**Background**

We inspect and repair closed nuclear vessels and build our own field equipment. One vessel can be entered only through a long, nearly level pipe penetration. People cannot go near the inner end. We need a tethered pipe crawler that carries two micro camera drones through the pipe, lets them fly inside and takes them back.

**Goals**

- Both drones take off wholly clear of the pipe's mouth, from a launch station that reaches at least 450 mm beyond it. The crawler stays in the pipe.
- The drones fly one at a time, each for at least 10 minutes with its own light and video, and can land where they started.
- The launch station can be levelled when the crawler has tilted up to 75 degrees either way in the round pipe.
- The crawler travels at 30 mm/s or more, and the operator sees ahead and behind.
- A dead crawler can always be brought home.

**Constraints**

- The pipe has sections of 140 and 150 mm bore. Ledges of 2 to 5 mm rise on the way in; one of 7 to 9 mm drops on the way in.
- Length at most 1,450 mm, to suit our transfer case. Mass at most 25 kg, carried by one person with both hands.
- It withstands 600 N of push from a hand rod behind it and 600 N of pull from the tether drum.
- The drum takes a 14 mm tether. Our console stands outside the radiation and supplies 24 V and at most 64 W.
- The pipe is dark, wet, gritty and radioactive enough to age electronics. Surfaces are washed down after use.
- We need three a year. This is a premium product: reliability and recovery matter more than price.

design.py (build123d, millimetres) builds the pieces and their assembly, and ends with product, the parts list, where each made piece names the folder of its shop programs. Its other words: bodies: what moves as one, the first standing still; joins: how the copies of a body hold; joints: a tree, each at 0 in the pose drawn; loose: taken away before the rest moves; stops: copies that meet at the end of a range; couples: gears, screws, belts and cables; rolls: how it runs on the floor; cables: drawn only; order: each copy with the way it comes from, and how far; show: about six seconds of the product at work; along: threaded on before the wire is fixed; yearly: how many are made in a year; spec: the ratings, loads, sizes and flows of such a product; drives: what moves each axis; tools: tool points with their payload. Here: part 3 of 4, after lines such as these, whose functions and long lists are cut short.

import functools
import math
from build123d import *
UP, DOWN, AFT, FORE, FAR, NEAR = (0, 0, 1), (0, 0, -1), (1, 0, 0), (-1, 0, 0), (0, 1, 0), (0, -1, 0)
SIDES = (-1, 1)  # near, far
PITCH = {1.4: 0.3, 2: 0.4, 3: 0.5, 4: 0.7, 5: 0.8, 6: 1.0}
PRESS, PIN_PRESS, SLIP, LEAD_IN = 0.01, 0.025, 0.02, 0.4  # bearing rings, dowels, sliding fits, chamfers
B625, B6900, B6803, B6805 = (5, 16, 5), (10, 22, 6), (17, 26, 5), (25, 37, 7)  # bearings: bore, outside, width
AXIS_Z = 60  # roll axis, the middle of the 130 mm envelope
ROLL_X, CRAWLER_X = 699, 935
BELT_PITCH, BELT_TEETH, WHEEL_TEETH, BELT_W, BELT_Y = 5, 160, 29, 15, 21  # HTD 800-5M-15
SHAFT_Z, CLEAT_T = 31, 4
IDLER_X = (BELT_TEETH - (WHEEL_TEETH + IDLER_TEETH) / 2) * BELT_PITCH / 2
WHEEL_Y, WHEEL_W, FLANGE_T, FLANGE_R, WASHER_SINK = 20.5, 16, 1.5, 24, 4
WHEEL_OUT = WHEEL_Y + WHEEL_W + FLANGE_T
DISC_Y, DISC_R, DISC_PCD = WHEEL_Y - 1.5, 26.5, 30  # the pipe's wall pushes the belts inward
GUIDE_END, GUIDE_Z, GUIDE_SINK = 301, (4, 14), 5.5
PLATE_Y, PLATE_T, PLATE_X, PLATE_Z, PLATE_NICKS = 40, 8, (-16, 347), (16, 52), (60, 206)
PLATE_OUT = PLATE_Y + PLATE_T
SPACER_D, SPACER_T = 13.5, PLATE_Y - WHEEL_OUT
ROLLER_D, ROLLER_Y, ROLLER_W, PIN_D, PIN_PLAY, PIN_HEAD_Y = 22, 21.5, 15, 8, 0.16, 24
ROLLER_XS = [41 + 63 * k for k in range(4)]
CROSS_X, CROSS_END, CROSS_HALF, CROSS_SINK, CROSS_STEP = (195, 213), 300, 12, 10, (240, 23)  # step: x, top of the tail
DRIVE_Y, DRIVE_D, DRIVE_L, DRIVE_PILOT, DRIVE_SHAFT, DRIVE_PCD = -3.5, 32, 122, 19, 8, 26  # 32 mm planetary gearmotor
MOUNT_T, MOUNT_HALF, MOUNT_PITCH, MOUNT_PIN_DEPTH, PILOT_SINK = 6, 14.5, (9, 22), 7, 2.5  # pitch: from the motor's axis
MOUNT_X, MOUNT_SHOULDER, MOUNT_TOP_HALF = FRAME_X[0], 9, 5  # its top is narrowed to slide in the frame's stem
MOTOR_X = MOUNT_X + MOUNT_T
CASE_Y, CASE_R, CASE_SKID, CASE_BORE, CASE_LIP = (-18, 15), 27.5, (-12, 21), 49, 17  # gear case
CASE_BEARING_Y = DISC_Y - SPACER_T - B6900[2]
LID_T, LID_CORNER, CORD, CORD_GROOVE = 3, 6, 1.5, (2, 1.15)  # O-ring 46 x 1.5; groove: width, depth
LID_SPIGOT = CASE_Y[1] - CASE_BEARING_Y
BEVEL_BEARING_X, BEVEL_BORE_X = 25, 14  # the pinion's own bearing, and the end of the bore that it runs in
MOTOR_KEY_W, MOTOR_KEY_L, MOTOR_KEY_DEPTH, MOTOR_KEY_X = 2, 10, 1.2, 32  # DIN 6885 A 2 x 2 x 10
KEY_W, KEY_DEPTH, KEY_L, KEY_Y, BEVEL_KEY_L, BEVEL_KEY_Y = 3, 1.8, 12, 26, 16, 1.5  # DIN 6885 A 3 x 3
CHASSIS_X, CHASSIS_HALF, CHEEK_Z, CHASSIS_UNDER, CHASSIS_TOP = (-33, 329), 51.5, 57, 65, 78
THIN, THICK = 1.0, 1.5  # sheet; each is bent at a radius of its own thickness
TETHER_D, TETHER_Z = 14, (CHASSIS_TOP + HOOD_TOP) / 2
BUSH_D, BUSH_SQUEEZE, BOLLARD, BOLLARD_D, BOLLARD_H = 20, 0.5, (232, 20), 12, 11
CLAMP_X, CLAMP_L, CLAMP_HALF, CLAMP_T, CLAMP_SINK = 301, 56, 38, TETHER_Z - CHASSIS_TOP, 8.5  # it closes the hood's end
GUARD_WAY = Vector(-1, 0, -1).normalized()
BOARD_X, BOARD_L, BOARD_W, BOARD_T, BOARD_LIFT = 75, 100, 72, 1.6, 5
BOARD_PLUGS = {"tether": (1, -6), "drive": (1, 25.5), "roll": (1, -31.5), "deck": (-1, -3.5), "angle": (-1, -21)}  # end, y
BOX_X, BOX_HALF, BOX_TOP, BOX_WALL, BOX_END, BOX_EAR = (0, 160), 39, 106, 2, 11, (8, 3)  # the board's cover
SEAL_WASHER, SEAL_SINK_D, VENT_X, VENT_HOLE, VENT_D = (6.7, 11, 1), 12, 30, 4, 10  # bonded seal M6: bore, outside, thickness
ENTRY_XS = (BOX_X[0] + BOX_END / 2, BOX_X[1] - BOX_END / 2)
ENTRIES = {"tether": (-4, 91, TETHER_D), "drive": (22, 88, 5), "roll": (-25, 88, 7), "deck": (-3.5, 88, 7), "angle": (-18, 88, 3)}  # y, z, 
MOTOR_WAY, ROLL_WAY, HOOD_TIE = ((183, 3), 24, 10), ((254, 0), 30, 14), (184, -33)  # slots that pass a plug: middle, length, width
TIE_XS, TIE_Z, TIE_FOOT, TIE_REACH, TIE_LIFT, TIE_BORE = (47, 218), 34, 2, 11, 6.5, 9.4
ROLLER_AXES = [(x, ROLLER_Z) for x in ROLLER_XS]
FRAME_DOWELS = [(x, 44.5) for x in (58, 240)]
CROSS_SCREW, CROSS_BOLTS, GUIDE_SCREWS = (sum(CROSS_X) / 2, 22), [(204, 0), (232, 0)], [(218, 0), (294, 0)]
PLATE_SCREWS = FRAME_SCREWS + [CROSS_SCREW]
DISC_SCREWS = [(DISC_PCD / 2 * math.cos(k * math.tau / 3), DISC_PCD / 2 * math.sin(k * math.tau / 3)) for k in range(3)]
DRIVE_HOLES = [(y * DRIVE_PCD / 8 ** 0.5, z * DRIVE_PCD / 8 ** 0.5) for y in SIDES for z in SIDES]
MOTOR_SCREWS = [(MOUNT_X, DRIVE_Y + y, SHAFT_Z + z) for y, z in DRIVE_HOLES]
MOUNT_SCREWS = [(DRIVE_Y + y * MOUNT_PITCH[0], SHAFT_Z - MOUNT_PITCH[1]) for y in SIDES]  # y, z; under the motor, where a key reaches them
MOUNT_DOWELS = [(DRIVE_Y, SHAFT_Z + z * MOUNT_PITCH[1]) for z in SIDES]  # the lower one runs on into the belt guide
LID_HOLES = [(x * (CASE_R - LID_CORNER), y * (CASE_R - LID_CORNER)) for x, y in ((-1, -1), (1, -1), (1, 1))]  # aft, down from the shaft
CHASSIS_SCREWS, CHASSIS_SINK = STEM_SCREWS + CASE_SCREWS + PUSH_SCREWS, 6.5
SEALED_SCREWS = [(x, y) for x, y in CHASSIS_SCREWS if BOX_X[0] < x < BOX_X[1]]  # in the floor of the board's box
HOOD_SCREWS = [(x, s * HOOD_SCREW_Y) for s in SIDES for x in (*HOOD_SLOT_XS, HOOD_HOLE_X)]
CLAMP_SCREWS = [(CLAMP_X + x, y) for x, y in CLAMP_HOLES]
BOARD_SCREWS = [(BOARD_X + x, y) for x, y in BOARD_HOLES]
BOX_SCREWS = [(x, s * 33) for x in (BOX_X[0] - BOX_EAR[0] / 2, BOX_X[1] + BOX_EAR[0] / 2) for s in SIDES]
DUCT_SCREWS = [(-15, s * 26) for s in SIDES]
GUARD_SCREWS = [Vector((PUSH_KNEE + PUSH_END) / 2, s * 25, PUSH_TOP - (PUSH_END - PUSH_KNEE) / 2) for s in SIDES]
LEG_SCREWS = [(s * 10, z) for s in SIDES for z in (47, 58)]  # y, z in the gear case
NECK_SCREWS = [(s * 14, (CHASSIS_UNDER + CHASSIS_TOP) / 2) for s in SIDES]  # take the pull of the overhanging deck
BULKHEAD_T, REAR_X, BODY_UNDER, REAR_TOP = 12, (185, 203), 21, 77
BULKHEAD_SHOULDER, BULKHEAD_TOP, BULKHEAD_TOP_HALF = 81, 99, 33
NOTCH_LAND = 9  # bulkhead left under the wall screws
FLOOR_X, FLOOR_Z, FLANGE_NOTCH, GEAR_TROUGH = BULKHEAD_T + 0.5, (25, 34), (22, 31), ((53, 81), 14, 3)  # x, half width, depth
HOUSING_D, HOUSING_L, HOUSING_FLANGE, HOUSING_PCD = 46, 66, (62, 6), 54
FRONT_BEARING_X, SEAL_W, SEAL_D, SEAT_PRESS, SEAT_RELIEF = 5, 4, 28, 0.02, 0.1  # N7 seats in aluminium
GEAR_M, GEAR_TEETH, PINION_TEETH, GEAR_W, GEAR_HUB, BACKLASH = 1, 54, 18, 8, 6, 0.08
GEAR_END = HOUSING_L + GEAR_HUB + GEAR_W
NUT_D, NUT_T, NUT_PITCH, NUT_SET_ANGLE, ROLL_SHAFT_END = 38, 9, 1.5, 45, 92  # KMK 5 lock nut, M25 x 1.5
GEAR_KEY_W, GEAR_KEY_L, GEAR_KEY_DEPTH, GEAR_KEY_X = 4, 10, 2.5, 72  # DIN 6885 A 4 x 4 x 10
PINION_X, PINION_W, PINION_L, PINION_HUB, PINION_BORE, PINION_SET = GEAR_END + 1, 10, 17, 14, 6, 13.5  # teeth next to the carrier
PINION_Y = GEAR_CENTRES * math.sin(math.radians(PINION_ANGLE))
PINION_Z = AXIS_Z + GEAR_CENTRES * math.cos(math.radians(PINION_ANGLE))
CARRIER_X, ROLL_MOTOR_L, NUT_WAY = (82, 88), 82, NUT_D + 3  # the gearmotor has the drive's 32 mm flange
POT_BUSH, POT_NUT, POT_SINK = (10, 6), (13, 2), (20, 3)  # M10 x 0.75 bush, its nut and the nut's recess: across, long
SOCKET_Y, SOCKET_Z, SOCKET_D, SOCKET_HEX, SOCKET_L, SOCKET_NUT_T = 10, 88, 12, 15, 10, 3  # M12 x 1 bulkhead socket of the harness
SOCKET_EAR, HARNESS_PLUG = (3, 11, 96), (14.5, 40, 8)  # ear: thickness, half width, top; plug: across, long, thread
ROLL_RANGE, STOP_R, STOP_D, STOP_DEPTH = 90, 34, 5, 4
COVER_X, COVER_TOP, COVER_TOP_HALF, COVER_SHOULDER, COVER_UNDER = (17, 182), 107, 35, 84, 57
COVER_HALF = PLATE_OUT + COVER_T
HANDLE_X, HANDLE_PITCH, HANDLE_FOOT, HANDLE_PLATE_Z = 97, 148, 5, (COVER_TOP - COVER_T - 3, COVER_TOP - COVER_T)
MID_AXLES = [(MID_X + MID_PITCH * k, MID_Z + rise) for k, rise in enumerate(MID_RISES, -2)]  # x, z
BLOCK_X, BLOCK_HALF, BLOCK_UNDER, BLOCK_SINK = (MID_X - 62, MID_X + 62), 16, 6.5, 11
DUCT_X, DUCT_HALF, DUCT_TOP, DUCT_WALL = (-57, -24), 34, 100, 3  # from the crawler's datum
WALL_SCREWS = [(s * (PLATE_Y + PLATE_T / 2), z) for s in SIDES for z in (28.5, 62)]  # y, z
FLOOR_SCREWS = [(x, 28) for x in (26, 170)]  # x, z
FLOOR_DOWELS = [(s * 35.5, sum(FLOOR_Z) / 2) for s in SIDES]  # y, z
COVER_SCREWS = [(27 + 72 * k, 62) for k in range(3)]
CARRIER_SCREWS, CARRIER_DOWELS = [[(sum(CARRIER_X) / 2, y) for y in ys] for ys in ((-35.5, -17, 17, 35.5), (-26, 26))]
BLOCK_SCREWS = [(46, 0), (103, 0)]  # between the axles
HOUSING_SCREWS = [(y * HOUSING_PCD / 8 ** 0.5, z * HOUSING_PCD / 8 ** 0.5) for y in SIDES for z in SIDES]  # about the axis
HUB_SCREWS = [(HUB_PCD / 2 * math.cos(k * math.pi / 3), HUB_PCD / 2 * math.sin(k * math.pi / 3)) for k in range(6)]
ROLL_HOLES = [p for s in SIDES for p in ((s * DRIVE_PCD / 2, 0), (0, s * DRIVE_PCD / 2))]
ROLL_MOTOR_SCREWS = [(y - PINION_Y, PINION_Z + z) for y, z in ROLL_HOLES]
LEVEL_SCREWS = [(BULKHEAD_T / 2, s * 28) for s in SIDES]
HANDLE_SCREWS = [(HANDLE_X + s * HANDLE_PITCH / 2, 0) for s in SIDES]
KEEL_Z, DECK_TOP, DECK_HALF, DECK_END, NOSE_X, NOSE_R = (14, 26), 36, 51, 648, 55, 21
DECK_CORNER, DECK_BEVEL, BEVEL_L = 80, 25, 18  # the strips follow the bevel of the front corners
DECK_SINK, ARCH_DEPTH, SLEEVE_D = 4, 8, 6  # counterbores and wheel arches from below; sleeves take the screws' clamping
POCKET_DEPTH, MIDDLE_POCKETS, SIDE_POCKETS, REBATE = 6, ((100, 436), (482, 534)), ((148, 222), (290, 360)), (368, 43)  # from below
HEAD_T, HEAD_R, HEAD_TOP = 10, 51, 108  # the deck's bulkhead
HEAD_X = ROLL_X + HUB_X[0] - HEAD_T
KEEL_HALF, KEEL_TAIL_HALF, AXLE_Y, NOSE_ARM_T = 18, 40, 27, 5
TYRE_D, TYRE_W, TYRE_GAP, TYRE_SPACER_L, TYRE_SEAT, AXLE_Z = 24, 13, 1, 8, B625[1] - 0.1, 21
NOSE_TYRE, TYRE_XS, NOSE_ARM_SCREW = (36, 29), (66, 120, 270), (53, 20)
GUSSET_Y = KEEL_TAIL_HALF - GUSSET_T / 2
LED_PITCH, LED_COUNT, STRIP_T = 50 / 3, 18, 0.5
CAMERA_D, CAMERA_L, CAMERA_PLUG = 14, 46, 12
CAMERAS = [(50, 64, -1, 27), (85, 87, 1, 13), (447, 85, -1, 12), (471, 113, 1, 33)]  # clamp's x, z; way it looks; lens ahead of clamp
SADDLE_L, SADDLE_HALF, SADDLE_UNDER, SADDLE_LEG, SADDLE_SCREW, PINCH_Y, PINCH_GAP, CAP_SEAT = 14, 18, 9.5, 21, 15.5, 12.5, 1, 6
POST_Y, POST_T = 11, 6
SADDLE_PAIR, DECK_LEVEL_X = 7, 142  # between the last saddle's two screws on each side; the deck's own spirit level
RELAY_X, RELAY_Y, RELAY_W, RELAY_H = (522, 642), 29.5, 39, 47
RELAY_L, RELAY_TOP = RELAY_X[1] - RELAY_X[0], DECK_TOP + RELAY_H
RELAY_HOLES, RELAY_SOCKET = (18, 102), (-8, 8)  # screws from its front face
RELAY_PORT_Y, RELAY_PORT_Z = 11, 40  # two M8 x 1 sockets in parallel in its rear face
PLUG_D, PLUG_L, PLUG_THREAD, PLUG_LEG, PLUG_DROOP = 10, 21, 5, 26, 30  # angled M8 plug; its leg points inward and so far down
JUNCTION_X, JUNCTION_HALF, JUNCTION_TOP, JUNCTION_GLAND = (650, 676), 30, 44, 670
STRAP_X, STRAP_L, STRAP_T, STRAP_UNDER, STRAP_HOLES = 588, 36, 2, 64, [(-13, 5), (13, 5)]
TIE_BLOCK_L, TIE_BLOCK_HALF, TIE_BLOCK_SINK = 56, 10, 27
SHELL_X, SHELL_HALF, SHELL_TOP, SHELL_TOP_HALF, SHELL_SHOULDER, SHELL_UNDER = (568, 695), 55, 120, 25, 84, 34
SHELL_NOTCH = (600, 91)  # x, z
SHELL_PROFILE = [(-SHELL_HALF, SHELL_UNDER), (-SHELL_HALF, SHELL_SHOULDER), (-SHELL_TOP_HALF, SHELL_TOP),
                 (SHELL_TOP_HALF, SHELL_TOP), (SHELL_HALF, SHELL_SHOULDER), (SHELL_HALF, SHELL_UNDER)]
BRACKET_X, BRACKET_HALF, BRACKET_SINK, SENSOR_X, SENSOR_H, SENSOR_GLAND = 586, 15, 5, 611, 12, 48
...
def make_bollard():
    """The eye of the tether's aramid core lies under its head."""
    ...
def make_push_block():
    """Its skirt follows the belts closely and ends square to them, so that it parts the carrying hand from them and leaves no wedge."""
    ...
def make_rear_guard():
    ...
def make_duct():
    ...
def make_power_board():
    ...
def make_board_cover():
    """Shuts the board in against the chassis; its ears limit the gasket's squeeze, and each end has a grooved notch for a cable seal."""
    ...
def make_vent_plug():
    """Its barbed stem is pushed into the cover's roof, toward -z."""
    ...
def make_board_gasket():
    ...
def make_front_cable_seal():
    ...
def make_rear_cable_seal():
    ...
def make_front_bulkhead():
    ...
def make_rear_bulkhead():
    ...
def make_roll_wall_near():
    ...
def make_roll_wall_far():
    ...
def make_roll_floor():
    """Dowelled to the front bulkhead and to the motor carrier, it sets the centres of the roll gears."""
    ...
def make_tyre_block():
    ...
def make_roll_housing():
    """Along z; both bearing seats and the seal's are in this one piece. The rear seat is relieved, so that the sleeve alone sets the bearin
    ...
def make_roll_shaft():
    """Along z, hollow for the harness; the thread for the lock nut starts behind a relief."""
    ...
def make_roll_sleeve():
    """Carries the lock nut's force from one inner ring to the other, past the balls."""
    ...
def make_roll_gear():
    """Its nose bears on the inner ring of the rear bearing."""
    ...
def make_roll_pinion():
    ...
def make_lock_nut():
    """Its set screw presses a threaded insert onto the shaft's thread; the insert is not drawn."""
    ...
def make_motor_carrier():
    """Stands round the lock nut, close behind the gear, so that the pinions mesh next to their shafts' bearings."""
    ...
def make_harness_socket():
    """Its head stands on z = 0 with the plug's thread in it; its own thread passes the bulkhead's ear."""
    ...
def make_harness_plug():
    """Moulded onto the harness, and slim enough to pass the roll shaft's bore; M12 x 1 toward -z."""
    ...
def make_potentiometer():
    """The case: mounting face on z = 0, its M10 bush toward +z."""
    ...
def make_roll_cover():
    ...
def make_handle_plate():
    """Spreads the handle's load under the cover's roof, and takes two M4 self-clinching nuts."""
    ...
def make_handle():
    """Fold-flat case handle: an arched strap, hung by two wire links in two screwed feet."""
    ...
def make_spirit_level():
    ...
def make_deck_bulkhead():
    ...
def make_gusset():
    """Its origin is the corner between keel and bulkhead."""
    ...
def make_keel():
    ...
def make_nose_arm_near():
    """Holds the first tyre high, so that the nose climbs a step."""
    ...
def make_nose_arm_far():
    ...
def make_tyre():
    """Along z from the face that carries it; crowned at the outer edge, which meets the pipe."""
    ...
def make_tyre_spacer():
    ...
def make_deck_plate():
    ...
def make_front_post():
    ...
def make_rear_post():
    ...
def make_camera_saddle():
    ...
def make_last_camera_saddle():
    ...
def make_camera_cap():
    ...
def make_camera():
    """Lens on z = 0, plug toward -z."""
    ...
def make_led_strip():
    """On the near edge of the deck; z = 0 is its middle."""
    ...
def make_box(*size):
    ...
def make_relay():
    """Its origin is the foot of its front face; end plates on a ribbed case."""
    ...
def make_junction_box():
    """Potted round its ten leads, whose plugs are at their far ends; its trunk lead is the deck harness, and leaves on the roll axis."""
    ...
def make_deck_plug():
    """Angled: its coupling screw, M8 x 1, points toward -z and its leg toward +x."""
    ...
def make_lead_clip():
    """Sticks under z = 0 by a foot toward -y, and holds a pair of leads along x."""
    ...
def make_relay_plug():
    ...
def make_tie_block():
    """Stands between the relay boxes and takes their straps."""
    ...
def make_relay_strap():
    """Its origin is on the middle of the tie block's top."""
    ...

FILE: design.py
def make_cover_bracket():
    top = SHELL_TOP - THIN
    with BuildPart() as bracket:
        block((BRACKET_X, HEAD_X + HEAD_T + 1), BRACKET_HALF, (HEAD_TOP, top))
        counterbore(on_z(top, BRACKET_SCREWS), DOWN, 4, top - HEAD_TOP, BRACKET_SINK)
        tap(on_z(top, SHELL_SCREWS + SENSOR_SCREWS), DOWN, 3, top - HEAD_TOP, blind=False)
    return bracket.part


def make_tilt_sensor():
    """Hangs under z = 0, its gland toward the nose."""
    with BuildPart() as sensor:
        with BuildSketch():
            oblong(20, 12, 3)
        extrude(amount=-SENSOR_H)
        rod([(-20, 0, -SENSOR_H / 2)], FORE, 8, SENSOR_GLAND - 20)
        clear([(x - SENSOR_X, y, 0) for x, y in SENSOR_SCREWS], DOWN, 3, SENSOR_H)
    return sensor.part


def make_splice():
    """The foil-wrapped plug in the sensor's lead; its origin is the end of the sensor's gland."""
    with BuildPart() as splice:
        with BuildSketch(Plane(origin=(-3, 2, 6), x_dir=(0, 1, 0.12), z_dir=(1, 0, 0))):
            SlotOverall(52, 17)
        extrude(amount=8, both=True)
        fillet(splice.edges().filter_by(Axis.X, reverse=True), 6)
        drill([(0, 0, 0)], AFT, 8.1, 10)
    return splice.part


def make_relay_cover():
    with BuildPart() as cover:
        extrude(bent(across(SHELL_X[0]), SHELL_PROFILE, THIN), SHELL_X[1] - SHELL_X[0], dir=AFT)
        slope = math.degrees(math.atan2(SHELL_TOP - SHELL_SHOULDER, SHELL_HALF - SHELL_TOP_HALF))
        y = SHELL_HALF - (SHELL_NOTCH[1] - SHELL_SHOULDER) / math.tan(math.radians(slope))
        for s in SIDES:  # notches for the relay's straps, cut square to the sheet
            with Locations(Pos(0, s * y, SHELL_NOTCH[1]) * Rot(X=-s * slope)):
                block((SHELL_X[0], SHELL_NOTCH[0]), (0, s * 70), (-45, 5), Mode.SUBTRACT)
        clear(on_z(SHELL_TOP, SHELL_SCREWS), DOWN, 3, THIN)
    return cover.part


def make_cradle():
    """A funnel leads the drone's battery tray into an upright seat, over a magnet; an arm holds the warmer under the lens."""
    seat, throat = [2 * (half + SEAT_PLAY) for half in TRAY_HALF], CRADLE_FLOOR + SEAT_H
    mouth, tip, top = [size + 2 * CAPTURE for size in seat], WARMER_Y - WARMER[1] / 2 - 0.5, WARMER_Z - DECK_TOP
    with BuildPart() as cradle:
        with BuildSketch():
            RectangleRounded(CRADLE_L, seat[1] + 2 * CRADLE_WALL, 2)
        extrude(amount=CRADLE_FLOOR)
        for z, (length, width) in ((CRADLE_FLOOR, seat), (throat - CRADLE_WALL, seat), (CRADLE_H - CRADLE_WALL, mouth), (CRADLE_H, mouth)):
            with BuildSketch(level(z)):
                RectangleRounded(length + 2 * CRADLE_WALL, width + 2 * CRADLE_WALL, CRADLE_WALL)
        loft(ruled=True)
        with BuildSketch(Plane.YZ):
            Polygon((-seat[1] / 2 - 3, throat), (-mouth[1] / 2, CRADLE_H), (-mouth[1] / 2 - 2, top), (tip, top), (tip, top - 3), align=None)
        extrude(amount=WARMER[0] / 2, both=True)
        for z, size in ((CRADLE_FLOOR, seat), (throat, seat), (CRADLE_H, mouth)):
            with BuildSketch(level(z)):
                Rectangle(*size)
        loft(ruled=True, mode=Mode.SUBTRACT)
        drill([(0, 0, 0)], UP, MAGNET[0] + GLUE_PLAY, CRADLE_FLOOR - MAGNET_GAP)
        block(CRADLE_L / 2, 4, (CRADLE_FLOOR, CRADLE_FLOOR + 2), Mode.SUBTRACT)  # drains
        clear(on_z(0, CRADLE_HOLES), UP, 3, CRADLE_FLOOR)
    return cradle.part


# ---- Drone ----
def make_drone_frame():
    with BuildPart() as frame:
        half = mirrored(CANOPY_STAR[::-1])
        for scale, z in CANOPY_RINGS:
            with BuildSketch(level(z)):
                with BuildLine():
                    Spline(*[(s * scale * x, s * scale * y) for s in SIDES for x, y in half], periodic=True)
                make_face()
        loft()
        with BuildSketch(along(SPINE_END)) as section:
            oblong(SPINE_HALF, (SPINE_UNDER, SPINE_TOP))
            round_off(section, [(s * SPINE_HALF, SPINE_TOP, 2.5) for s in SIDES])
        extrude(amount=2 * SPINE_END)
        with BuildSketch(level(POD_Z[0])) as arms:
            with Locations(*ROTORS):
                Circle(POD_R)
            for x, y in ROTORS:
                SlotCenterPoint((0.62 * x, 0.62 * y), (x, y), 4.6)
            for s in SIDES:
                oblong(ROTOR_X, (s * (ROTOR_Y + 3.6), s * (ROTOR_Y + 6)))
            necks = [v for v in arms.vertices() if any(abs(math.hypot(v.X - x, v.Y - y) - POD_R) < 0.01 and abs(v.Y) < ROTOR_Y - 2 for x, y in ROTORS)]
            fillet(necks, 5)
        extrude(amount=POD_Z[1] - POD_Z[0])
        with BuildSketch(Plane.XZ):  # lugs for the guards
            for s in SIDES:
                Polygon(*[(s * x, z) for x, z in ((13.2, RING_Z[1]), (24.5, RING_Z[1]), (24.5, 33), (19, 37), (13.2, 37))][::s], align=None)
        extrude(amount=4.5, both=True)
        block(FC_SIZE / 2 + 0.7, FC_SIZE / 2 + 0.7, (SPINE_UNDER, FC_Z[1]), Mode.SUBTRACT)  # bay for the flight board
        block(7.2, (EYE_Y[1], TAIL_Y[0] - 1.5), (SPINE_UNDER, SPINE_ROOF), Mode.SUBTRACT)
        seats = [(s * x, y, RING_Z[1]) for s in SIDES for x, y in PEGS]  # for the guards' pegs
        rod(seats, UP, 5, SPINE_ROOF - RING_Z[1])
        drill(seats, UP, PEG_D + PEG_PLAY, PEG_H + 1)
        block(TAIL_HALF + 0.2, (TAIL_Y[0] - 0.2, TAIL_Y[1]), TAIL_Z, Mode.SUBTRACT)
        drill(on_z(TAIL_Z[0], [TAIL_SCREW]), DOWN, 1.6, 6)
        block(EYE_SIZE / 2 + 0.25, EYE_Y, (SPINE_UNDER, EYE_Z + EYE_SIZE / 2 + 0.25), Mode.SUBTRACT)
        for x, y in ROTORS:  # ways for the motor leads
            with Locations(Rot(Z=math.degrees(math.atan2(y, x)))):
                block((12, 33), 2.7, (LEAD_Z - 1, FC_Z[1]), Mode.SUBTRACT)
                block((21.5, 33), 4.5, (LEAD_Z - 1, FC_Z[1]), Mode.SUBTRACT)
        clear([(x + u, y + v, POD_Z[0]) for x, y in ROTORS for u, v in MOTOR_HOLES], UP, 1.4, 4)
        drill(on_z(RING_Z[1], LUG_SCREWS), UP, 1.6, 6.5)
        drill(on_z(FC_Z[1], FC_HOLES), UP, 1.6, 5)
        clear([(-10, *EYE_SCREW)], AFT, 2, 20)
    return frame.part


def make_tail_tab():
    """Lies in a recess on the tail of the spine."""
    with BuildPart() as tab:
        with BuildSketch(level(TAIL_Z[0])):
            oblong(TAIL_HALF, TAIL_Y, 1)
        extrude(amount=TAIL_Z[1] - TAIL_Z[0])
        clear(on_z(TAIL_Z[0], [TAIL_SCREW]), UP, 2, TAIL_Z[1] - TAIL_Z[0])
    return tab.part


def make_guard_right():
    rings, edge = ROTORS[2:], ROTOR_X + RING_R
    with BuildPart() as guard:
        with BuildSketch(level(RING_Z[0])):
            with Locations(*rings):
                Circle(RING_R)
            oblong((edge - 2, edge), ROTOR_Y)
            Polygon((13.2, -10), (50, -4), (50, 4), (13.2, 10), align=None)
            Polygon((edge - 0.3, -ROTOR_Y - 4), (ROTOR_X, -ROTOR_Y), (ROTOR_X, -ROTOR_Y - RING_R + 0.1), (ROTOR_X + 6, BUMPER_Y), (edge - 5, BUMPER_Y), (edge - 3, BUMPER_Y + 2), align=None)  # bumpers
            Polygon((10, -44), (10.5, -54), (30, -58.4), (ROTOR_X, -ROTOR_Y), align=None)
            with Locations(*rings):
                Circle(RING_R - RING_WALL, mode=Mode.SUBTRACT)
        extrude(amount=RING_Z[1] - RING_Z[0])
        block((17, 25), (-58.5, -55), (RING_Z[0] + 0.5, RING_Z[1] - 0.5))  # the clip on the inner bumper
        with BuildSketch(across(LAMP_X)):  # the lamp's recess, eased for the spreader's bend
            back, (z0, z1) = LAMP_Y + SPREADER_T, RING_Z
            Polygon((BUMPER_Y, z0), (back + 0.6, z0), (back, z0 + 0.6), (back, z1), (BUMPER_Y, z1), align=None)
        extrude(amount=SPREADER_W / 2 + PRINT_PLAY, both=True, mode=Mode.SUBTRACT)
        rod(on_z(RING_Z[1], PEGS), UP, PEG_D, PEG_H - 1)
        taper(on_z(RING_Z[1] + PEG_H - 1, PEGS), UP, PEG_D, PEG_D - 1, 1, Mode.ADD)
        clear(on_z(RING_Z[0], LUG_SCREWS[2:]), UP, 2, 5)
    return guard.part


def make_guard_left():
    return mirror(make_guard_right(), Plane.YZ)


def make_heat_spreader_right():
    """Carries the lamp on its tab and leads its heat under the ring, into the rotor's wash."""
    edge, foot, rotor = ROTOR_X + RING_R, LAMP_Y + 2 * SPREADER_T, ROTORS[2]
    with BuildPart() as spreader:
        extrude(bent(across(LAMP_X - SPREADER_W / 2), SPREADER_PROFILE, SPREADER_T), SPREADER_W, dir=AFT)
        with BuildSketch(level(RING_Z[0] - SPREADER_T)):
            Polygon((ROTOR_X + 6, foot), (edge - 3, foot), (edge, -ROTOR_Y), (edge, SPREADER_END), (ROTOR_X + 6, SPREADER_END), align=None)
        extrude(amount=SPREADER_T)
        drill([(*rotor, RING_Z[0])], DOWN, 2 * (RING_R - RING_WALL), SPREADER_T)
    return spreader.part


def make_heat_spreader_left():
    return mirror(make_heat_spreader_right(), Plane.YZ)


def make_battery_tray():
    """The battery goes in from the tail, past two catches that slope both ways and let go at about 10 N; two ears hang the tray under the guards."""
    x, y, end, top = CELL[0] / 2 + PRINT_PLAY, CELL[1] / 2, TRAY_HALF[1], TRAY_TOP - TRAY_T
    with BuildPart() as tray:
        block(*TRAY_HALF, (0, TRAY_FLOOR + 5))
        block(x + TRAY_T, 12, (0, TRAY_TOP))
        for s in SIDES:
            block((s * (x - 0.5), s * (x + TRAY_T + 0.5)), 3.5, (top, RING_Z[0]))
            block((s * x, s * 24.5), 3.5, (RING_Z[0] - EAR_T, RING_Z[0]))
        block(x, (-y - PRINT_PLAY, end), (TRAY_FLOOR, top), Mode.SUBTRACT)
        block(x + TRAY_T, (y + 1 - CATCH_ARM, end), (TRAY_FLOOR, TRAY_FLOOR + 0.8), Mode.SUBTRACT)  # slits that free the catches' arms
        with BuildSketch(level(TRAY_FLOOR + 0.8)):
            for s in SIDES:
                Polygon(*[(s * u, v) for u, v in ((x, y), (x, end), (x - CATCH, y + 0.9), (x - CATCH, y + 0.6))][::s], align=None)
        extrude(amount=4.2)
        clear(on_z(RING_Z[0], LUG_SCREWS), DOWN, 2, EAR_T)
        drill([(0, 0, 0)], UP, KEEPER[0] + GLUE_PLAY, KEEPER[1])
    return tray.part


def xt30_nose(play, mode):
    block(XT30_NOSE[0] / 2 + play, (-XT30_NOSE[1], 0), XT30_NOSE[2] / 2 + play, mode)


def make_battery_socket():
    """Under the tail of the spine, where fingers reach the plug; its mouth is on y = 0."""
    with BuildPart() as socket:
        block(XT30[0] / 2, (-XT30[1], 0), XT30[2] / 2)
        xt30_nose(-PRESS, Mode.SUBTRACT)
    return socket.part


def make_battery_plug():
    with BuildPart() as plug:
        block(XT30[0] / 2, (0, XT30[1]), XT30[2] / 2)
        xt30_nose(0, Mode.ADD)
    return plug.part


def make_flight_board():
    with BuildPart() as board:
        with BuildSketch(level(FC_Z[0])):
            RectangleRounded(FC_SIZE, FC_SIZE, 2)
        extrude(amount=FC_Z[1] - FC_Z[0])
        block(6, 6, (FC_Z[0] - 2, FC_Z[1] + 2))
        clear(on_z(FC_Z[0], FC_HOLES), UP, 2, FC_Z[1] - FC_Z[0])
    return board.part

def make_drone_camera():
    with BuildPart() as camera:
        block(EYE_SIZE / 2, EYE_Y, (EYE_Z - EYE_SIZE / 2, EYE_Z + EYE_SIZE / 2))
        rod([(0, EYE_Y[0], EYE_Z)], NEAR, 8, 3)
        rod([(0, EYE_Y[0] - 3, EYE_Z)], NEAR, 11, 5)
        taper([(0, EYE_Y[0] - 8, EYE_Z)], FAR, 8, 4, 1)
        for s in SIDES:
            drill([(s * EYE_SIZE / 2, *EYE_SCREW)], (-s, 0, 0), 2, 4)
    return camera.part


def make_rotor_stator():
    with BuildPart() as stator:
        turned((0.78, POD_Z[0]), (0.78, BELL_Z[0] + 1.2), (5.5, BELL_Z[0] + 1.2), (5.5, BELL_Z[1] + 0.2), (6.5, BELL_Z[1] + 0.2), (6.5, POD_Z[0]))
        drill(on_z(POD_Z[0], MOTOR_HOLES), DOWN, 1.4, 2.8)
    return stator.part


def make_rotor_bell():
    z0, z1 = BELL_Z
    with BuildPart() as bell:
        turned((0, PROP_Z), (0.75, PROP_Z), (0.75, z0), (6, z0), (7, z0 + 1), (7, z1), (5.7, z1), (5.7, z0 + 1), (0.75, z0 + 1), (0.75, POD_Z[0] - 0.5), (0, POD_Z[0] - 0.5))
    return bell.part


def make_propeller(hand):
    """Three blades of 45 mm pitch; hand 1 lifts when it turns anticlockwise, seen from above."""
    middle = (PROP_Z + BELL_Z[0]) / 2 - 0.2
    with BuildPart() as blade:
        for r, chord in ((1.6, 3), (7, 5.4), (14, 8), (21, 7), (PROP_R - 0.2, 3)):
            with BuildSketch(across(r)):
                with Locations((0, middle)):
                    Rectangle(chord, 0.6, rotation=hand * min(math.degrees(math.atan(45 / (2 * math.pi * r))), 42))
        loft()
    with BuildPart() as propeller:
        rod([(0, 0, PROP_Z)], UP, 5.4, BELL_Z[0] - PROP_Z)
        with PolarLocations(0, 3):
            add(blade.part)
        drill([(0, 0, PROP_Z)], UP, 1.5 - PRESS, BELL_Z[0] - PROP_Z)
    return propeller.part


# ---- Places ----
CRAWLER, ROLL = Pos(CRAWLER_X, 0, 0), Pos(ROLL_X, 0, 0)
DRONES = [Pos(x, 0, SEAT_Z) for x in PAD_XS]
AXLES = [(NOSE_TYRE[0], AXLE_Y, NOSE_TYRE[1]), *[(x, AXLE_Y, AXLE_Z) for x in TYRE_XS], *[(ROLL_X + x, BLOCK_HALF, z) for x, z in MID_AXLES]]
TYRES = [((x, s * y, z), (0, s, 0)) for s in SIDES for x, y, z in AXLES]
MID_TYRES = [n for n, ((x, _, _), _) in enumerate(TYRES, 1) if x > ROLL_X]  # their numbers among the tyres
ARM_TYRES = (2, len(AXLES) + 2)  # their screws pass through the nose arms
ROLLERS = [(x, s) for s in SIDES for x in ROLLER_XS]
HANDS = [1 if x * y > 0 else -1 for x, y in ROTORS]  # diagonal rotors turn the same way
BOARD_Z, REBATE_Z, XT30_Z = CHASSIS_TOP + BOARD_LIFT, KEEL_Z[1] + POCKET_DEPTH, SPINE_UNDER - XT30[2] / 2


def places(unit, points, way):
    return [unit * at(p, way) for p in points]


def outward(unit, y, points):
    """The places (x, z) on the near side, then on the far side, each facing out."""
    return [unit * at((x, s * y, z), (0, s, 0)) for s in SIDES for x, z in points]


def on_drones(points, way):
    return [place for drone in DRONES for place in places(drone, points, way)]


if __name__ == "__main__":
    cap, button, flat, pan = map(functools.cache, (make_cap_screw, make_button_screw, make_flat_screw, make_pan_screw))
    inner_625, outer_625 = make_bearing(*B625)
    inner_6900, outer_6900 = make_bearing(*B6900)
    inner_6803, outer_6803 = make_bearing(*B6803)
    inner_6805, outer_6805 = make_bearing(*B6805)
    belt, sprocket, idler, spacer, roller, pin = (make_track_belt(), make_sprocket(), make_idler(), make_bearing_spacer(),
                                                  make_track_roller(), make_roller_pin())
    tyre, tyre_spacer, gusset, clamp, pinion = make_tyre(), make_tyre_spacer(), make_gusset(), make_tether_clamp(), make_roll_pinion()
    front_post, rear_post, saddle, camera_cap, camera = make_front_post(), make_rear_post(), make_camera_saddle(), make_camera_cap(), make_camera()
    strip, led, relay, strap, cradle = make_led_strip(), make_box(5, 5, 1.5), make_relay(), make_relay_strap(), make_cradle()
    tie, tie_mount, drive_key, clinch_nut = make_cable_tie(), make_tie_mount(), make_key(KEY_W, KEY_L), make_clinch_nut()
    dowel, washer, standoff, insert, lens_hood = make_ring(0, 4, 16), make_ring(5.3, 15, 2), make_ring(3.2, 6, BOARD_LIFT), make_ring(3, 4, 5, -5), make_ring(CAMERA_D - 0.4, 17, 5, -4)
    tensioner, set_screw, led_plug, warmer = make_hex(7, 2.8, shank=(4, 25)), make_set_screw(4, 4), make_box(*LED_PLUG), make_box(*WARMER)
    deck_plug, lead_clip, warmer_pad, antenna = make_deck_plug(), make_lead_clip(), make_box(*WARMER[:2], WARMER_PAD_T), make_box(*ANTENNA)
    frame, guard_left, guard_right, tray, cell = make_drone_frame(), make_guard_left(), make_guard_right(), make_battery_tray(), make_box(*CELL)
    flight_board, eye, stator, bell = make_flight_board(), make_drone_camera(), make_rotor_stator(), make_rotor_bell()
    sleeve, deck_screw = make_ring(4.3, SLEEVE_D, DECK_TOP - KEEL_Z[1]), make_flanged_screw(4, 20)
    lamp, tail_tab, battery_socket, battery_plug = make_box(*LAMP), make_tail_tab(), make_battery_socket(), make_battery_plug()
    propellers, small_shaft = {hand: make_propeller(hand) for hand in SIDES}, make_output_shaft(PINION_BORE, 24)

    shafts = [(0, SHAFT_Z), (IDLER_X, SHAFT_Z)]
    drive_bearings = outward(CRAWLER, CASE_BEARING_Y, shafts[:1])
    idler_bearings = [p * Pos(Z=z) for p in outward(CRAWLER, WHEEL_Y, shafts[1:]) for z in (0, WHEEL_W + FLANGE_T - B6900[2])]
    idler_flanges = outward(CRAWLER, DISC_Y, shafts[1:])
    drive_face = CRAWLER * at((MOTOR_X, DRIVE_Y, SHAFT_Z), FORE) * Rot(Z=180)
    pinion_axis, lid = CRAWLER * at((0, DRIVE_Y, SHAFT_Z), AFT), drive_bearings[1]
    roll_axis = ROLL * at((0, 0, AXIS_Z), AFT)
    roll_bearings = [roll_axis * Pos(Z=x) for x in (FRONT_BEARING_X, HOUSING_L - B6805[2])]
    pinion_turn = Rot(Z=180 + 180 / PINION_TEETH)  # in mesh, with set screw and flat on top
    pinions = [p * pinion_turn for p in places(ROLL, [(PINION_X, s * PINION_Y, PINION_Z) for s in SIDES], FORE)]
    motor_face, sensor_face = places(ROLL, [(CARRIER_X[1], s * PINION_Y, PINION_Z) for s in SIDES], FORE)
    lock_nut, socket = roll_axis * Pos(Z=GEAR_END), ROLL * at((REAR_X[0], SOCKET_Y, SOCKET_Z), FORE)
    chassis_screws = [CRAWLER * Pos(x, y, CHASSIS_TOP - CHASSIS_SINK) for x, y in CHASSIS_SCREWS]
    tyres = [at(*place) for place in TYRES]
    ties = places(CRAWLER, on_y(-PLATE_OUT, [(x, TIE_Z) for x in TIE_XS]), NEAR) + [Pos(x, DECK_TIE_Y, DECK_TOP) * Rot(Z=180) for x in DECK_TIE_XS]
    ties += [CRAWLER * Pos(*HOOD_TIE, CHASSIS_TOP)]
    bundle_ties = [Pos(x, DECK_TIE_Y, DECK_TOP) * Rot(Z=180) for x in BUNDLE_TIE_XS]
    clamps = [Pos(x, 0, z) for x, z, *_ in CAMERAS]
    lenses = [at((x + way * ahead, 0, z), (way, 0, 0)) for x, z, way, ahead in CAMERAS]
    strips = [Pos(DECK_CORNER, s * DECK_HALF, (KEEL_Z[1] + DECK_TOP) / 2) * Rot(X=90 + s * 90) for s in SIDES]
    leds = [p * Rot(Z=-DECK_BEVEL * (k == 0)) * at((LED_PITCH * (k - 0.5), -STRIP_T, 0), NEAR) for p in strips for k in range(LED_COUNT)]
    ports = [at((RELAY_X[1], s * (RELAY_Y + RELAY_PORT_Y), DECK_TOP + RELAY_PORT_Z), AFT) * Rot(Z=-90 - s * (90 - PLUG_DROOP)) for s in SIDES]
    caps = [at((RELAY_X[0], RELAY_SOCKET[0] - RELAY_Y, DECK_TOP + RELAY_SOCKET[1]), FORE),
            *[at((RELAY_X[1], s * (RELAY_Y - RELAY_PORT_Y), DECK_TOP + RELAY_PORT_Z), AFT) for s in SIDES]]
    rotors = [drone * Pos(x, y) for drone in DRONES for x, y in ROTORS]
    DECK = Pos()

    assembly = Compound(children=[
        CRAWLER * make_chassis(),  # Chassis-1
        CRAWLER * make_track_frame(),  # Track frame-1
        CRAWLER * make_side_plate_near(),  # Near side plate-1
        CRAWLER * make_side_plate_far(),  # Far side plate-1
        CRAWLER * make_cross_member(),  # Cross member-1
        *[p * cap(5, 20) for p in places(CRAWLER, on_z(GUIDE_Z[1] + CROSS_SINK, CROSS_BOLTS), DOWN)],  # Cross member screw
        CRAWLER * make_gear_case(),  # Gear case-1
        lid * make_gear_lid(),  # Gear lid-1
        lid * Pos(Z=LID_SPIGOT / 2) * make_o_ring(CASE_BORE - 2 * CORD, CORD),  # Lid O-ring-1
        *[p * flat(3, 10) for p in places(lid, on_z(LID_SPIGOT + LID_T, LID_HOLES), UP)],  # Lid screw, thread lock
        CRAWLER * make_motor_mount(),  # Motor mount-1
        *[p * make_ring(0, 4, 20) for p in places(CRAWLER, on_x(MOUNT_X - MOUNT_PIN_DEPTH, MOUNT_DOWELS), AFT)],  # Mount dowel
        CRAWLER * make_belt_guide(),  # Belt guide-1
        drive_face * make_gearmotor(DRIVE_D, DRIVE_L, DRIVE_PILOT, DRIVE_SHAFT, DRIVE_HOLES),  # Drive gearmotor-1
        drive_face * make_keyed_output_shaft(),  # Drive gearmotor output-1
        CRAWLER * at((MOTOR_KEY_X, DRIVE_Y, SHAFT_Z - DRIVE_SHAFT / 2 + MOTOR_KEY_DEPTH), DOWN) * make_key(MOTOR_KEY_W, MOTOR_KEY_L),  # Motor key-1
        pinion_axis * make_bevel_pinion(),  # Bevel pinion-1
        pinion_axis * Pos(Z=BEVEL_BEARING_X) * inner_6803,  # Pinion bearing inner-1
        pinion_axis * Pos(Z=BEVEL_BEARING_X) * outer_6803,  # Pinion bearing outer-1
        CRAWLER * at((0, DRIVE_Y, SHAFT_Z), FAR) * make_bevel_wheel(),  # Bevel wheel-1
        CRAWLER * at((0, 0, SHAFT_Z), FAR) * make_drive_shaft(),  # Drive shaft-1
        CRAWLER * at((B6900[0] / 2 - KEY_DEPTH, BEVEL_KEY_Y, SHAFT_Z), AFT) * make_key(KEY_W, BEVEL_KEY_L),  # Bevel key-1
        *[p * drive_key for p in places(CRAWLER, [(B6900[0] / 2 - KEY_DEPTH, s * KEY_Y, SHAFT_Z) for s in SIDES], AFT)],  # Drive key
        *[p * sprocket for p in outward(CRAWLER, WHEEL_Y, shafts[:1])],  # Sprocket
        *[p * make_sprocket_flange() for p in outward(CRAWLER, DISC_Y, shafts[:1])],  # Sprocket flange
        *[p * inner_6900 for p in drive_bearings + idler_bearings],  # Track bearing inner
        *[p * outer_6900 for p in drive_bearings + idler_bearings],  # Track bearing outer
        *[p * spacer for p in outward(CRAWLER, DISC_Y - SPACER_T, shafts[:1]) + outward(CRAWLER, WHEEL_OUT, shafts[1:])],  # Bearing spacer
        CRAWLER * at((IDLER_X, 0, SHAFT_Z), FAR) * make_idler_axle(),  # Idler axle-1
        *[p * idler for p in outward(CRAWLER, WHEEL_Y, shafts[1:])],  # Idler
        *[p * make_idler_flange() for p in idler_flanges],  # Idler flange
        *[p * button(3, 6) for flange in idler_flanges for p in places(flange, on_z(0, DISC_SCREWS), DOWN)],  # Flange screw, thread lock
        *[p * make_idler_sleeve() for p in outward(CRAWLER, WHEEL_Y + B6900[2], shafts[1:])],  # Idler sleeve
        *[p * make_ring(4.3, 12, 1.6) for p in outward(CRAWLER, WHEEL_OUT - WASHER_SINK, shafts[:1])],  # Shaft washer
        *[p * button(4, 8) for p in outward(CRAWLER, WHEEL_OUT - WASHER_SINK + 1.6, shafts[:1])],  # Shaft screw, thread lock
        *[p * washer for p in outward(CRAWLER, PLATE_OUT, shafts[1:])],  # Axle washer
        *[p * button(5, 12) for p in outward(CRAWLER, PLATE_OUT + 2, shafts[1:])],  # Axle screw, thread lock
        *[p * tensioner for p in places(CRAWLER, [(IDLER_X - B6900[0] / 2 - 25, s * (PLATE_Y + PLATE_T / 2), SHAFT_Z) for s in SIDES], FORE)],  # Tension screw
        *[p * belt for p in outward(CRAWLER, BELT_Y, shafts[:1])],  # Track belt
        *[p * roller for p in outward(CRAWLER, ROLLER_Y, ROLLER_AXES)],  # Track roller
        *[p * pin for p in outward(CRAWLER, PIN_HEAD_Y, ROLLER_AXES)],  # Roller pin
        *[p * flat(4, 16) for p in outward(CRAWLER, PLATE_OUT, ROLLER_AXES)],  # Roller screw, thread lock
        *[p * flat(4, 16) for p in outward(CRAWLER, PLATE_OUT, PLATE_SCREWS)],  # Side plate screw
        *[p * dowel for p in outward(CRAWLER, PLATE_OUT - 16.5, FRAME_DOWELS)],  # Frame dowel
        *[p * flat(3, 10) for p in places(CRAWLER, MOTOR_SCREWS, FORE)],  # Drive motor screw, thread lock
        *[p * flat(4, 16) for p in places(CRAWLER, on_x(MOTOR_X, MOUNT_SCREWS), AFT)],  # Mount screw, thread lock
        *[p * cap(3, 10) for p in places(CRAWLER, on_z(GUIDE_Z[0] + GUIDE_SINK, GUIDE_SCREWS), DOWN)],  # Guide screw
        *[p * cap(6, 16) for p in chassis_screws],  # Chassis screw
        *[p * make_ring(*SEAL_WASHER) for p in places(CRAWLER, on_z(CHASSIS_TOP - CHASSIS_SINK - SEAL_WASHER[2], SEALED_SCREWS), UP)],  # Sealing washer
        CRAWLER * make_push_block(),  # Push block-1
        CRAWLER * make_rear_guard(),  # Rear guard-1
        *[p * button(4, 8) for p in places(CRAWLER, [p - GUARD_WAY * THICK for p in GUARD_SCREWS], -GUARD_WAY)],  # Rear guard screw, thread lock
        *[CRAWLER * at((CLAMP_X, 0, TETHER_Z), way) * clamp for way in (DOWN, UP)],  # Tether clamp
        CRAWLER * at((CLAMP_X, 0, TETHER_Z), AFT) * make_tether_bush(),  # Tether bush-1
        *[p * cap(5, 30) for p in places(CRAWLER, on_z(TETHER_Z + CLAMP_T - CLAMP_SINK, CLAMP_SCREWS), UP)],  # Clamp screw
        CRAWLER * Pos(*BOLLARD, CHASSIS_TOP) * make_bollard(),  # Bollard-1
        CRAWLER * Pos(*BOLLARD, CHASSIS_TOP + BOLLARD_H) * cap(6, 20),  # Bollard screw-1
        CRAWLER * Pos(BOARD_X, 0, BOARD_Z) * make_power_board(),  # Power board-1
        *[p * standoff for p in places(CRAWLER, on_z(CHASSIS_TOP, BOARD_SCREWS), UP)],  # Board spacer
        *[p * cap(3, 12) for p in places(CRAWLER, on_z(BOARD_Z + BOARD_T, BOARD_SCREWS), UP)],  # Board screw
        CRAWLER * make_board_gasket(),  # Board gasket-1
        CRAWLER * Pos(X=ENTRY_XS[0]) * make_front_cable_seal(),  # Front cable seal-1
        CRAWLER * Pos(X=ENTRY_XS[1]) * make_rear_cable_seal(),  # Rear cable seal-1
        CRAWLER * make_board_cover(),  # Board cover-1
        CRAWLER * Pos(VENT_X, 0, BOX_TOP) * make_vent_plug(),  # Vent plug-1
        *[p * button(3, 8) for p in places(CRAWLER, on_z(CHASSIS_TOP + BOX_EAR[1], BOX_SCREWS), UP)],  # Board cover screw
        CRAWLER * make_duct(),  # Cable duct-1
        *[p * button(3, 8) for p in places(CRAWLER, on_z(CHASSIS_TOP + DUCT_WALL, DUCT_SCREWS), UP)],  # Duct screw
        CRAWLER * make_hood(),  # Hood-1
        *[p * button(3, 8) for p in places(CRAWLER, on_z(CHASSIS_TOP + THIN, HOOD_SCREWS), UP)],  # Hood screw, thread lock
        *[p * tie_mount for p in ties],  # Tie mount
        *[p * tie for p in ties + bundle_ties],  # Cable tie
        *[p * Pos(Z=TIE_FOOT) * button(3, 8) for p in ties],  # Tie screw

        ROLL * make_rear_bulkhead(),  # Rear bulkhead-1
        *[p * cap(5, 25) for p in places(ROLL, on_x(REAR_X[0], LEG_SCREWS + NECK_SCREWS), FORE)],  # Coupling screw
        socket * make_harness_socket(),  # Harness socket-1
        socket * Pos(Z=-SOCKET_EAR[0] - SOCKET_NUT_T) * make_hex(SOCKET_HEX, SOCKET_NUT_T, bore=SOCKET_D),  # Harness socket nut-1
        socket * Pos(Z=SOCKET_L) * make_harness_plug(),  # Harness plug-1
        ROLL * make_front_bulkhead(),  # Front bulkhead-1
        ROLL * make_roll_wall_near(),  # Near roll wall-1
        ROLL * make_roll_wall_far(),  # Far roll wall-1
        *[p * cap(4, 16) for x, way in ((BULKHEAD_T - NOTCH_LAND, FORE), (REAR_X[0] + NOTCH_LAND, AFT)) for p in places(ROLL, on_x(x, WALL_SCREWS), way)],  # Wall screw
        ROLL * make_roll_floor(),  # Roll floor-1
        *[p * flat(3, 16) for p in outward(ROLL, PLATE_OUT, FLOOR_SCREWS)],  # Floor screw
        *[p * dowel for p in places(ROLL, on_x(BULKHEAD_T - 7, FLOOR_DOWELS), AFT)],  # Floor dowel
        ROLL * make_tyre_block(),  # Tyre block-1
        *[p * cap(5, 16) for p in places(ROLL, on_z(BLOCK_UNDER + BLOCK_SINK, BLOCK_SCREWS), DOWN)],  # Tyre block screw
        roll_axis * make_roll_housing(),  # Roll housing-1
        *[p * cap(4, 16) for p in places(ROLL, on_x(BULKHEAD_T + HOUSING_FLANGE[1], HOUSING_SCREWS, AXIS_Z), AFT)],  # Housing screw
        *[p * inner_6805 for p in roll_bearings],  # Roll bearing inner
        *[p * outer_6805 for p in roll_bearings],  # Roll bearing outer
        roll_axis * make_ring(SEAL_D - 0.6, B6805[1], SEAL_W, 0.5),  # Lip seal-1
        roll_axis * make_roll_shaft(),  # Roll shaft-1
        roll_axis * Pos(Z=FRONT_BEARING_X + B6805[2]) * make_roll_sleeve(),  # Roll sleeve-1
        ROLL * at((GEAR_KEY_X, B6805[0] / 2 - GEAR_KEY_DEPTH, AXIS_Z), FAR) * make_key(GEAR_KEY_W, GEAR_KEY_L),  # Gear key-1
        roll_axis * Pos(Z=HOUSING_L) * make_roll_gear(),  # Roll gear-1
        lock_nut * make_lock_nut(),  # Lock nut-1
        lock_nut * Rot(Z=NUT_SET_ANGLE) * at((B6805[0] / 2 + 6, 0, NUT_T / 2), AFT) * make_set_screw(5, 6),  # Lock nut set screw-1
        ROLL * make_motor_carrier(),  # Motor carrier-1
        *[p * flat(3, 16) for p in places(ROLL, on_z(FLOOR_Z[0], CARRIER_SCREWS), DOWN)],  # Carrier screw
        *[p * make_ring(0, 3, 12) for p in places(ROLL, on_z(FLOOR_Z[1] - 5.5, CARRIER_DOWELS), UP)],  # Carrier dowel
        motor_face * make_gearmotor(DRIVE_D, ROLL_MOTOR_L, DRIVE_PILOT, PINION_BORE, ROLL_HOLES),  # Roll gearmotor-1
        motor_face * pinion_turn * small_shaft,  # Roll gearmotor output-1
        *[p * flat(3, 10) for p in places(ROLL, on_x(CARRIER_X[0], ROLL_MOTOR_SCREWS), FORE)],  # Roll motor screw
        sensor_face * make_potentiometer(),  # Potentiometer-1
        sensor_face * pinion_turn * small_shaft,  # Potentiometer shaft-1
        sensor_face * Pos(Z=CARRIER_X[1] - CARRIER_X[0] - POT_SINK[1]) * make_hex(*POT_NUT, bore=POT_BUSH[0]),  # Potentiometer nut-1
        *[p * pinion for p in pinions],  # Roll pinion
        *[p * at((0, PINION_BORE / 2 + 3.5, PINION_SET), FAR) * set_screw for p in pinions],  # Pinion set screw, thread lock
        ROLL * make_roll_cover(),  # Roll cover-1
        *[p * button(4, 8) for p in outward(ROLL, COVER_HALF, COVER_SCREWS)],  # Roll cover screw, thread lock
        ROLL * Pos(HANDLE_X, 0, COVER_TOP) * make_handle(),  # Handle-1
        ROLL * make_handle_plate(),  # Handle plate-1
        *[p * clinch_nut for p in places(ROLL, on_z(HANDLE_PLATE_Z[0], HANDLE_SCREWS), DOWN)],  # Handle nut
        *[p * button(4, 12) for p in places(ROLL, on_z(COVER_TOP + HANDLE_FOOT, HANDLE_SCREWS), UP)],  # Handle screw
        *[p * make_spirit_level() for p in (ROLL * Pos(BULKHEAD_T / 2, 0, BULKHEAD_TOP), Pos(DECK_LEVEL_X, 0, DECK_TOP))],  # Spirit level
        *[p * button(3, 8) for p in places(ROLL, on_z(BULKHEAD_TOP + 3, LEVEL_SCREWS), UP) + places(DECK, on_z(DECK_TOP + 3, DECK_LEVEL_SCREWS), UP)],  # Level screw

        *[p * tyre for p in tyres],  # Tyre
        *[p * tyre_spacer for p in tyres],  # Tyre spacer
        *[p * Pos(Z=TYRE_SPACER_L) * inner_625 for p in tyres],  # Tyre bearing inner
        *[p * Pos(Z=TYRE_SPACER_L) * outer_625 for p in tyres],  # Tyre bearing outer
        *[p * Pos(Z=TYRE_SPACER_L + B625[2]) * cap(5, 20, 1.5) for n, p in enumerate(tyres, 1) if n not in ARM_TYRES],  # Tyre screw, thread lock
        *[tyres[n - 1] * Pos(Z=TYRE_SPACER_L + B625[2]) * cap(5, 25, 1.5) for n in ARM_TYRES],  # Long tyre screw, thread lock

        DECK * make_deck_bulkhead(),  # Deck bulkhead-1
        *[p * cap(4, 16) for p in places(DECK, on_x(HEAD_X, HUB_SCREWS, AXIS_Z), FORE)],  # Hub screw
        at((HEAD_X + 1, 0, AXIS_Z + STOP_R), AFT) * make_ring(0, STOP_D, 20),  # Stop pin-1
        DECK * make_keel(),  # Keel-1
        *[p * cap(5, 20) for p in places(DECK, on_x(HEAD_X + HEAD_T, KEEL_SCREWS), AFT)],  # Keel screw
        *[Pos(HEAD_X, s * GUSSET_Y, KEEL_Z[1]) * gusset for s in SIDES],  # Gusset
        *[p * cap(4, 16) for p in places(DECK, on_x(HEAD_X + HEAD_T, GUSSET_SCREWS), AFT)],  # Gusset screw
        *[p * button(4, 20) for p in places(DECK, on_z(KEEL_Z[0], GUSSET_FOOT_SCREWS), DOWN)],  # Gusset foot screw
        Pos(Y=NOSE_ARM_T / 2 - AXLE_Y) * make_nose_arm_near(),  # Near nose arm-1

        Pos(Y=AXLE_Y - NOSE_ARM_T / 2) * make_nose_arm_far(),  # Far nose arm-1
        *[p * flat(4, 16) for p in outward(DECK, AXLE_Y, [NOSE_ARM_SCREW])],  # Nose arm screw
        DECK * make_deck_plate(),  # Deck plate-1
        *[p * sleeve for p in places(DECK, on_z(KEEL_Z[1], DECK_SCREWS + TIE_BLOCK_SCREWS), UP)],  # Deck sleeve
        *[p * deck_screw for p in places(DECK, on_z(DECK_TOP, DECK_SCREWS), UP)],  # Deck screw
        *[p * strip for p in strips],  # LED strip
        *[p * led for p in leds],  # LED
        *[Pos(LED_PLUG_X, s * (DECK_HALF - LED_PLUG[1] / 2), REBATE_Z - LED_PLUG[2]) * led_plug for s in SIDES],  # LED plug
        *[Pos(x, s * LEAD_Y, REBATE_Z) * Rot(Z=90 - s * 90) * lead_clip for s in SIDES for x in CLIP_XS],  # Lead clip
        *[Pos(Y=s * POST_Y) * front_post for s in SIDES],  # Front camera post
        *[Pos(Y=s * POST_Y) * rear_post for s in SIDES],  # Rear camera post
        *[p * cap(3, 12) for p in places(DECK, on_z(KEEL_Z[1] + DECK_SINK, POST_SCREWS), DOWN)],  # Post screw
        *[p * saddle for p in clamps[:3]],  # Camera saddle
        clamps[3] * make_last_camera_saddle(),  # Last camera saddle-1
        *[p * button(3, 10) for p in outward(DECK, SADDLE_HALF, SADDLE_SCREWS)],  # Saddle screw
        *[p * Pos(0, s * PINCH_Y, -PINCH_GAP / 2) * insert for p in clamps for s in SIDES],  # Saddle insert
        *[p * camera for p in lenses],  # Camera
        *[p * lens_hood for p in lenses[:3]],  # Lens hood
        at((CAMERA_TIE_X, 0, CAMERAS[1][1]), AFT) * make_ring(CAMERA_D, CAMERA_D + 2, 3),  # Camera tie-1
        *[p * camera_cap for p in clamps],  # Camera cap
        *[p * Pos(0, s * PINCH_Y, CAP_SEAT) * button(3, 12) for p in clamps for s in SIDES],  # Pinch screw
        *[Pos(x, 0, DECK_TOP) * cradle for x in PAD_XS],  # Cradle
        *[p * button(3, 10) for p in places(DECK, on_z(SEAT_Z, CRADLE_SCREWS), UP)],  # Cradle screw
        *[Pos(x, 0, SEAT_Z - MAGNET_GAP - MAGNET[1]) * make_ring(0, *MAGNET) for x in PAD_XS],  # Seat magnet
        *[Pos(x, WARMER_Y, WARMER_Z) * warmer for x in PAD_XS],  # Lens warmer
        *[Pos(x, WARMER_Y, WARMER_Z + WARMER[2]) * warmer_pad for x in PAD_XS],  # Warmer pad
        Pos(*WARMER_PLUG, RELAY_TOP) * make_box(*LED_PLUG),  # Warmer plug-1
        *[Pos(RELAY_X[0], s * RELAY_Y, DECK_TOP) * relay for s in SIDES],  # Radio relay
        *[p * cap(3, 12) for p in places(DECK, on_z(KEEL_Z[1] + DECK_SINK, RELAY_SCREWS), DOWN)],  # Relay screw
        *[p * make_relay_plug() for p in caps],  # Relay plug
        DECK * make_junction_box(),  # Junction box-1
        *[p * cap(3, 25) for p in places(DECK, on_z(JUNCTION_TOP, JUNCTION_SCREWS), UP)],  # Junction screw
        *[p * deck_plug for p in ports],  # Deck plug
        DECK * make_tie_block(),  # Strap block-1
        *[p * cap(4, 40) for p in places(DECK, on_z(RELAY_TOP - TIE_BLOCK_SINK, TIE_BLOCK_SCREWS), UP)],  # Strap block screw
        *[Pos(STRAP_X, 0, RELAY_TOP) * Rot(Z=90 - s * 90) * strap for s in SIDES],  # Relay strap
        *[p * button(3, 8) for p in places(DECK, on_z(RELAY_TOP + STRAP_T, STRAP_SCREWS), UP)],  # Strap screw
        DECK * make_cover_bracket(),  # Cover bracket-1
        *[p * cap(4, 12) for p in places(DECK, on_z(SHELL_TOP - THIN - BRACKET_SINK, BRACKET_SCREWS), UP)],  # Bracket screw
        Pos(SENSOR_X, 0, HEAD_TOP) * make_tilt_sensor(),  # Tilt sensor-1
        *[p * cap(3, 20) for p in places(DECK, on_z(HEAD_TOP - SENSOR_H, SENSOR_SCREWS), DOWN)],  # Sensor screw
        Pos(SENSOR_X - SENSOR_GLAND, 0, HEAD_TOP - SENSOR_H / 2) * make_splice(),  # Shielded splice-1
        DECK * make_relay_cover(),  # Relay cover-1
        *[p * button(3, 8) for p in places(DECK, on_z(SHELL_TOP, SHELL_SCREWS), UP)],  # Relay cover screw, thread lock

        *[p * frame for p in DRONES],  # Drone frame
        *[p * guard_left for p in DRONES],  # Left guard
        *[p * guard_right for p in DRONES],  # Right guard
        *[p * make_heat_spreader_left() for p in DRONES],  # Left heat spreader
        *[p * make_heat_spreader_right() for p in DRONES],  # Right heat spreader
        *[p * lamp for p in on_drones([(s * LAMP_X, LAMP_Y, sum(RING_Z) / 2) for s in SIDES], NEAR)],  # Drone lamp
        *[p * tail_tab for p in DRONES],  # Tail tab
        *[p * pan(2, 6) for p in on_drones(on_z(TAIL_Z[1], [TAIL_SCREW]), UP)],  # Tail screw
        *[p * tray for p in DRONES],  # Battery tray
        *[p * make_ring(0, *KEEPER) for p in DRONES],  # Tray keeper
        *[p * pan(2, 12) for p in on_drones(on_z(RING_Z[0] - EAR_T, LUG_SCREWS), DOWN)],  # Lug screw
        *[p * Pos(Z=TRAY_FLOOR) * cell for p in DRONES],  # Drone battery
        *[p * Pos(0, XT30_Y, XT30_Z) * battery_socket for p in DRONES],  # Battery socket
        *[p * Pos(0, XT30_Y, XT30_Z) * battery_plug for p in DRONES],  # Battery plug
        *[p * antenna for p in on_drones([(0, s * ANTENNA_Y, SPINE_ROOF) for s in SIDES], DOWN)],  # Drone antenna
        *[p * flight_board for p in DRONES],  # Flight board
        *[p * pan(2, 6) for p in on_drones(on_z(FC_Z[0], FC_HOLES), DOWN)],  # Flight board screw
        *[p * eye for p in DRONES],  # Drone camera
        *[p * pan(2, 5) for drone in DRONES for s in SIDES for p in places(drone, [(s * SPINE_HALF, *EYE_SCREW)], (s, 0, 0))],  # Drone camera screw
        *[p * stator for p in rotors],  # Rotor motor stator
        *[p * bell for p in rotors],  # Rotor motor bell
        *[p * Pos(x, y, POD_Z[1]) * pan(1.4, 5) for p in rotors for x, y in MOTOR_HOLES],  # Rotor motor screw, thread lock
        *[p * propellers[1] for p, hand in zip(rotors, 2 * HANDS) if hand > 0],  # CCW propeller
        *[p * propellers[-1] for p, hand in zip(rotors, 2 * HANDS) if hand < 0],  # CW propeller
    ])


# ---- Product ----
def one(*names):
    return [f"{name}-1" for name in names]


def some(name, *numbers):
    return [f"{name}-{n}" for n in numbers]


def run(name, last, first=1):
    return some(name, *range(first, last + 1))


def half_of(name, count, side):
    """The copies on the near (-1) or far (1) side, or of the first or second drone."""
    return run(name, count // 2) if side < 0 else run(name, count, count // 2 + 1)


def bearing(name, *numbers):
    return some(f"{name} inner", *numbers) + some(f"{name} outer", *numbers)


def put(copies, way=UP, travel=40):
    return {"put": [copies] if isinstance(copies, str) else copies, "from": way, "travel": travel}


def group(name, first, *steps):
    return {"group": name, "steps": [{"put": [first] if isinstance(first, str) else first}, *steps]}


def both_sides(name, count, travel=30):
    return [put(half_of(name, count, s), (0, s, 0), travel) for s in SIDES]


def made(name, material, finish):
    return {name: {"folder": name.lower().replace(" ", "_"), "material": material, "finish": finish}}


def bought(what, finish, material, grams=None, **more):
    return {"bought": what, "finish": finish, "material": material, **({"grams": grams} if grams else {}), **more}


def thread(male, d, start, end, pitch=None):
    return {"male": male, "d": d, "pitch": pitch or PITCH[d], "from": start, "to": end}


def hinge(name, on, point, axis, **more):
    return {"name": name, "type": "hinge", "on": on, "moves": name, "at": point, "axis": axis, **more}


def cable(d, finish, body, *points):
    """Each point is x, y, z, then the way that the cable runs there."""
    return {"d": d, "finish": finish, "through": [[p[4] if len(p) > 4 else body, p[:3], p[3]] for p in points]}


def plug(name):
    """From the mouth of a plug on the power board out through the cover's seal."""
    (end, y), way = BOARD_PLUGS[name], (BOARD_PLUGS[name][0], 0, 0)
    seal = CRAWLER_X + ENTRY_XS[end > 0]
    return [(CRAWLER_X + BOARD_X + end * BOARD_L / 2, y, BOARD_Z + BOARD_T + 3, way), *[(seal + s * end * BOX_END / 2, *ENTRIES[name][:2], way) for s in SIDES]]


STEEL, FREE_STEEL, HARD_STEEL, ALUMINIUM = "stainless steel 304", "stainless steel 303", "stainless steel 420", "aluminium 6061-T6"
BLUE, YELLOW, BLACK, RUBBER = "#1f4fd8 plastic", "#f2dc3c plastic", "#1c1c1e plastic", "black rubber"
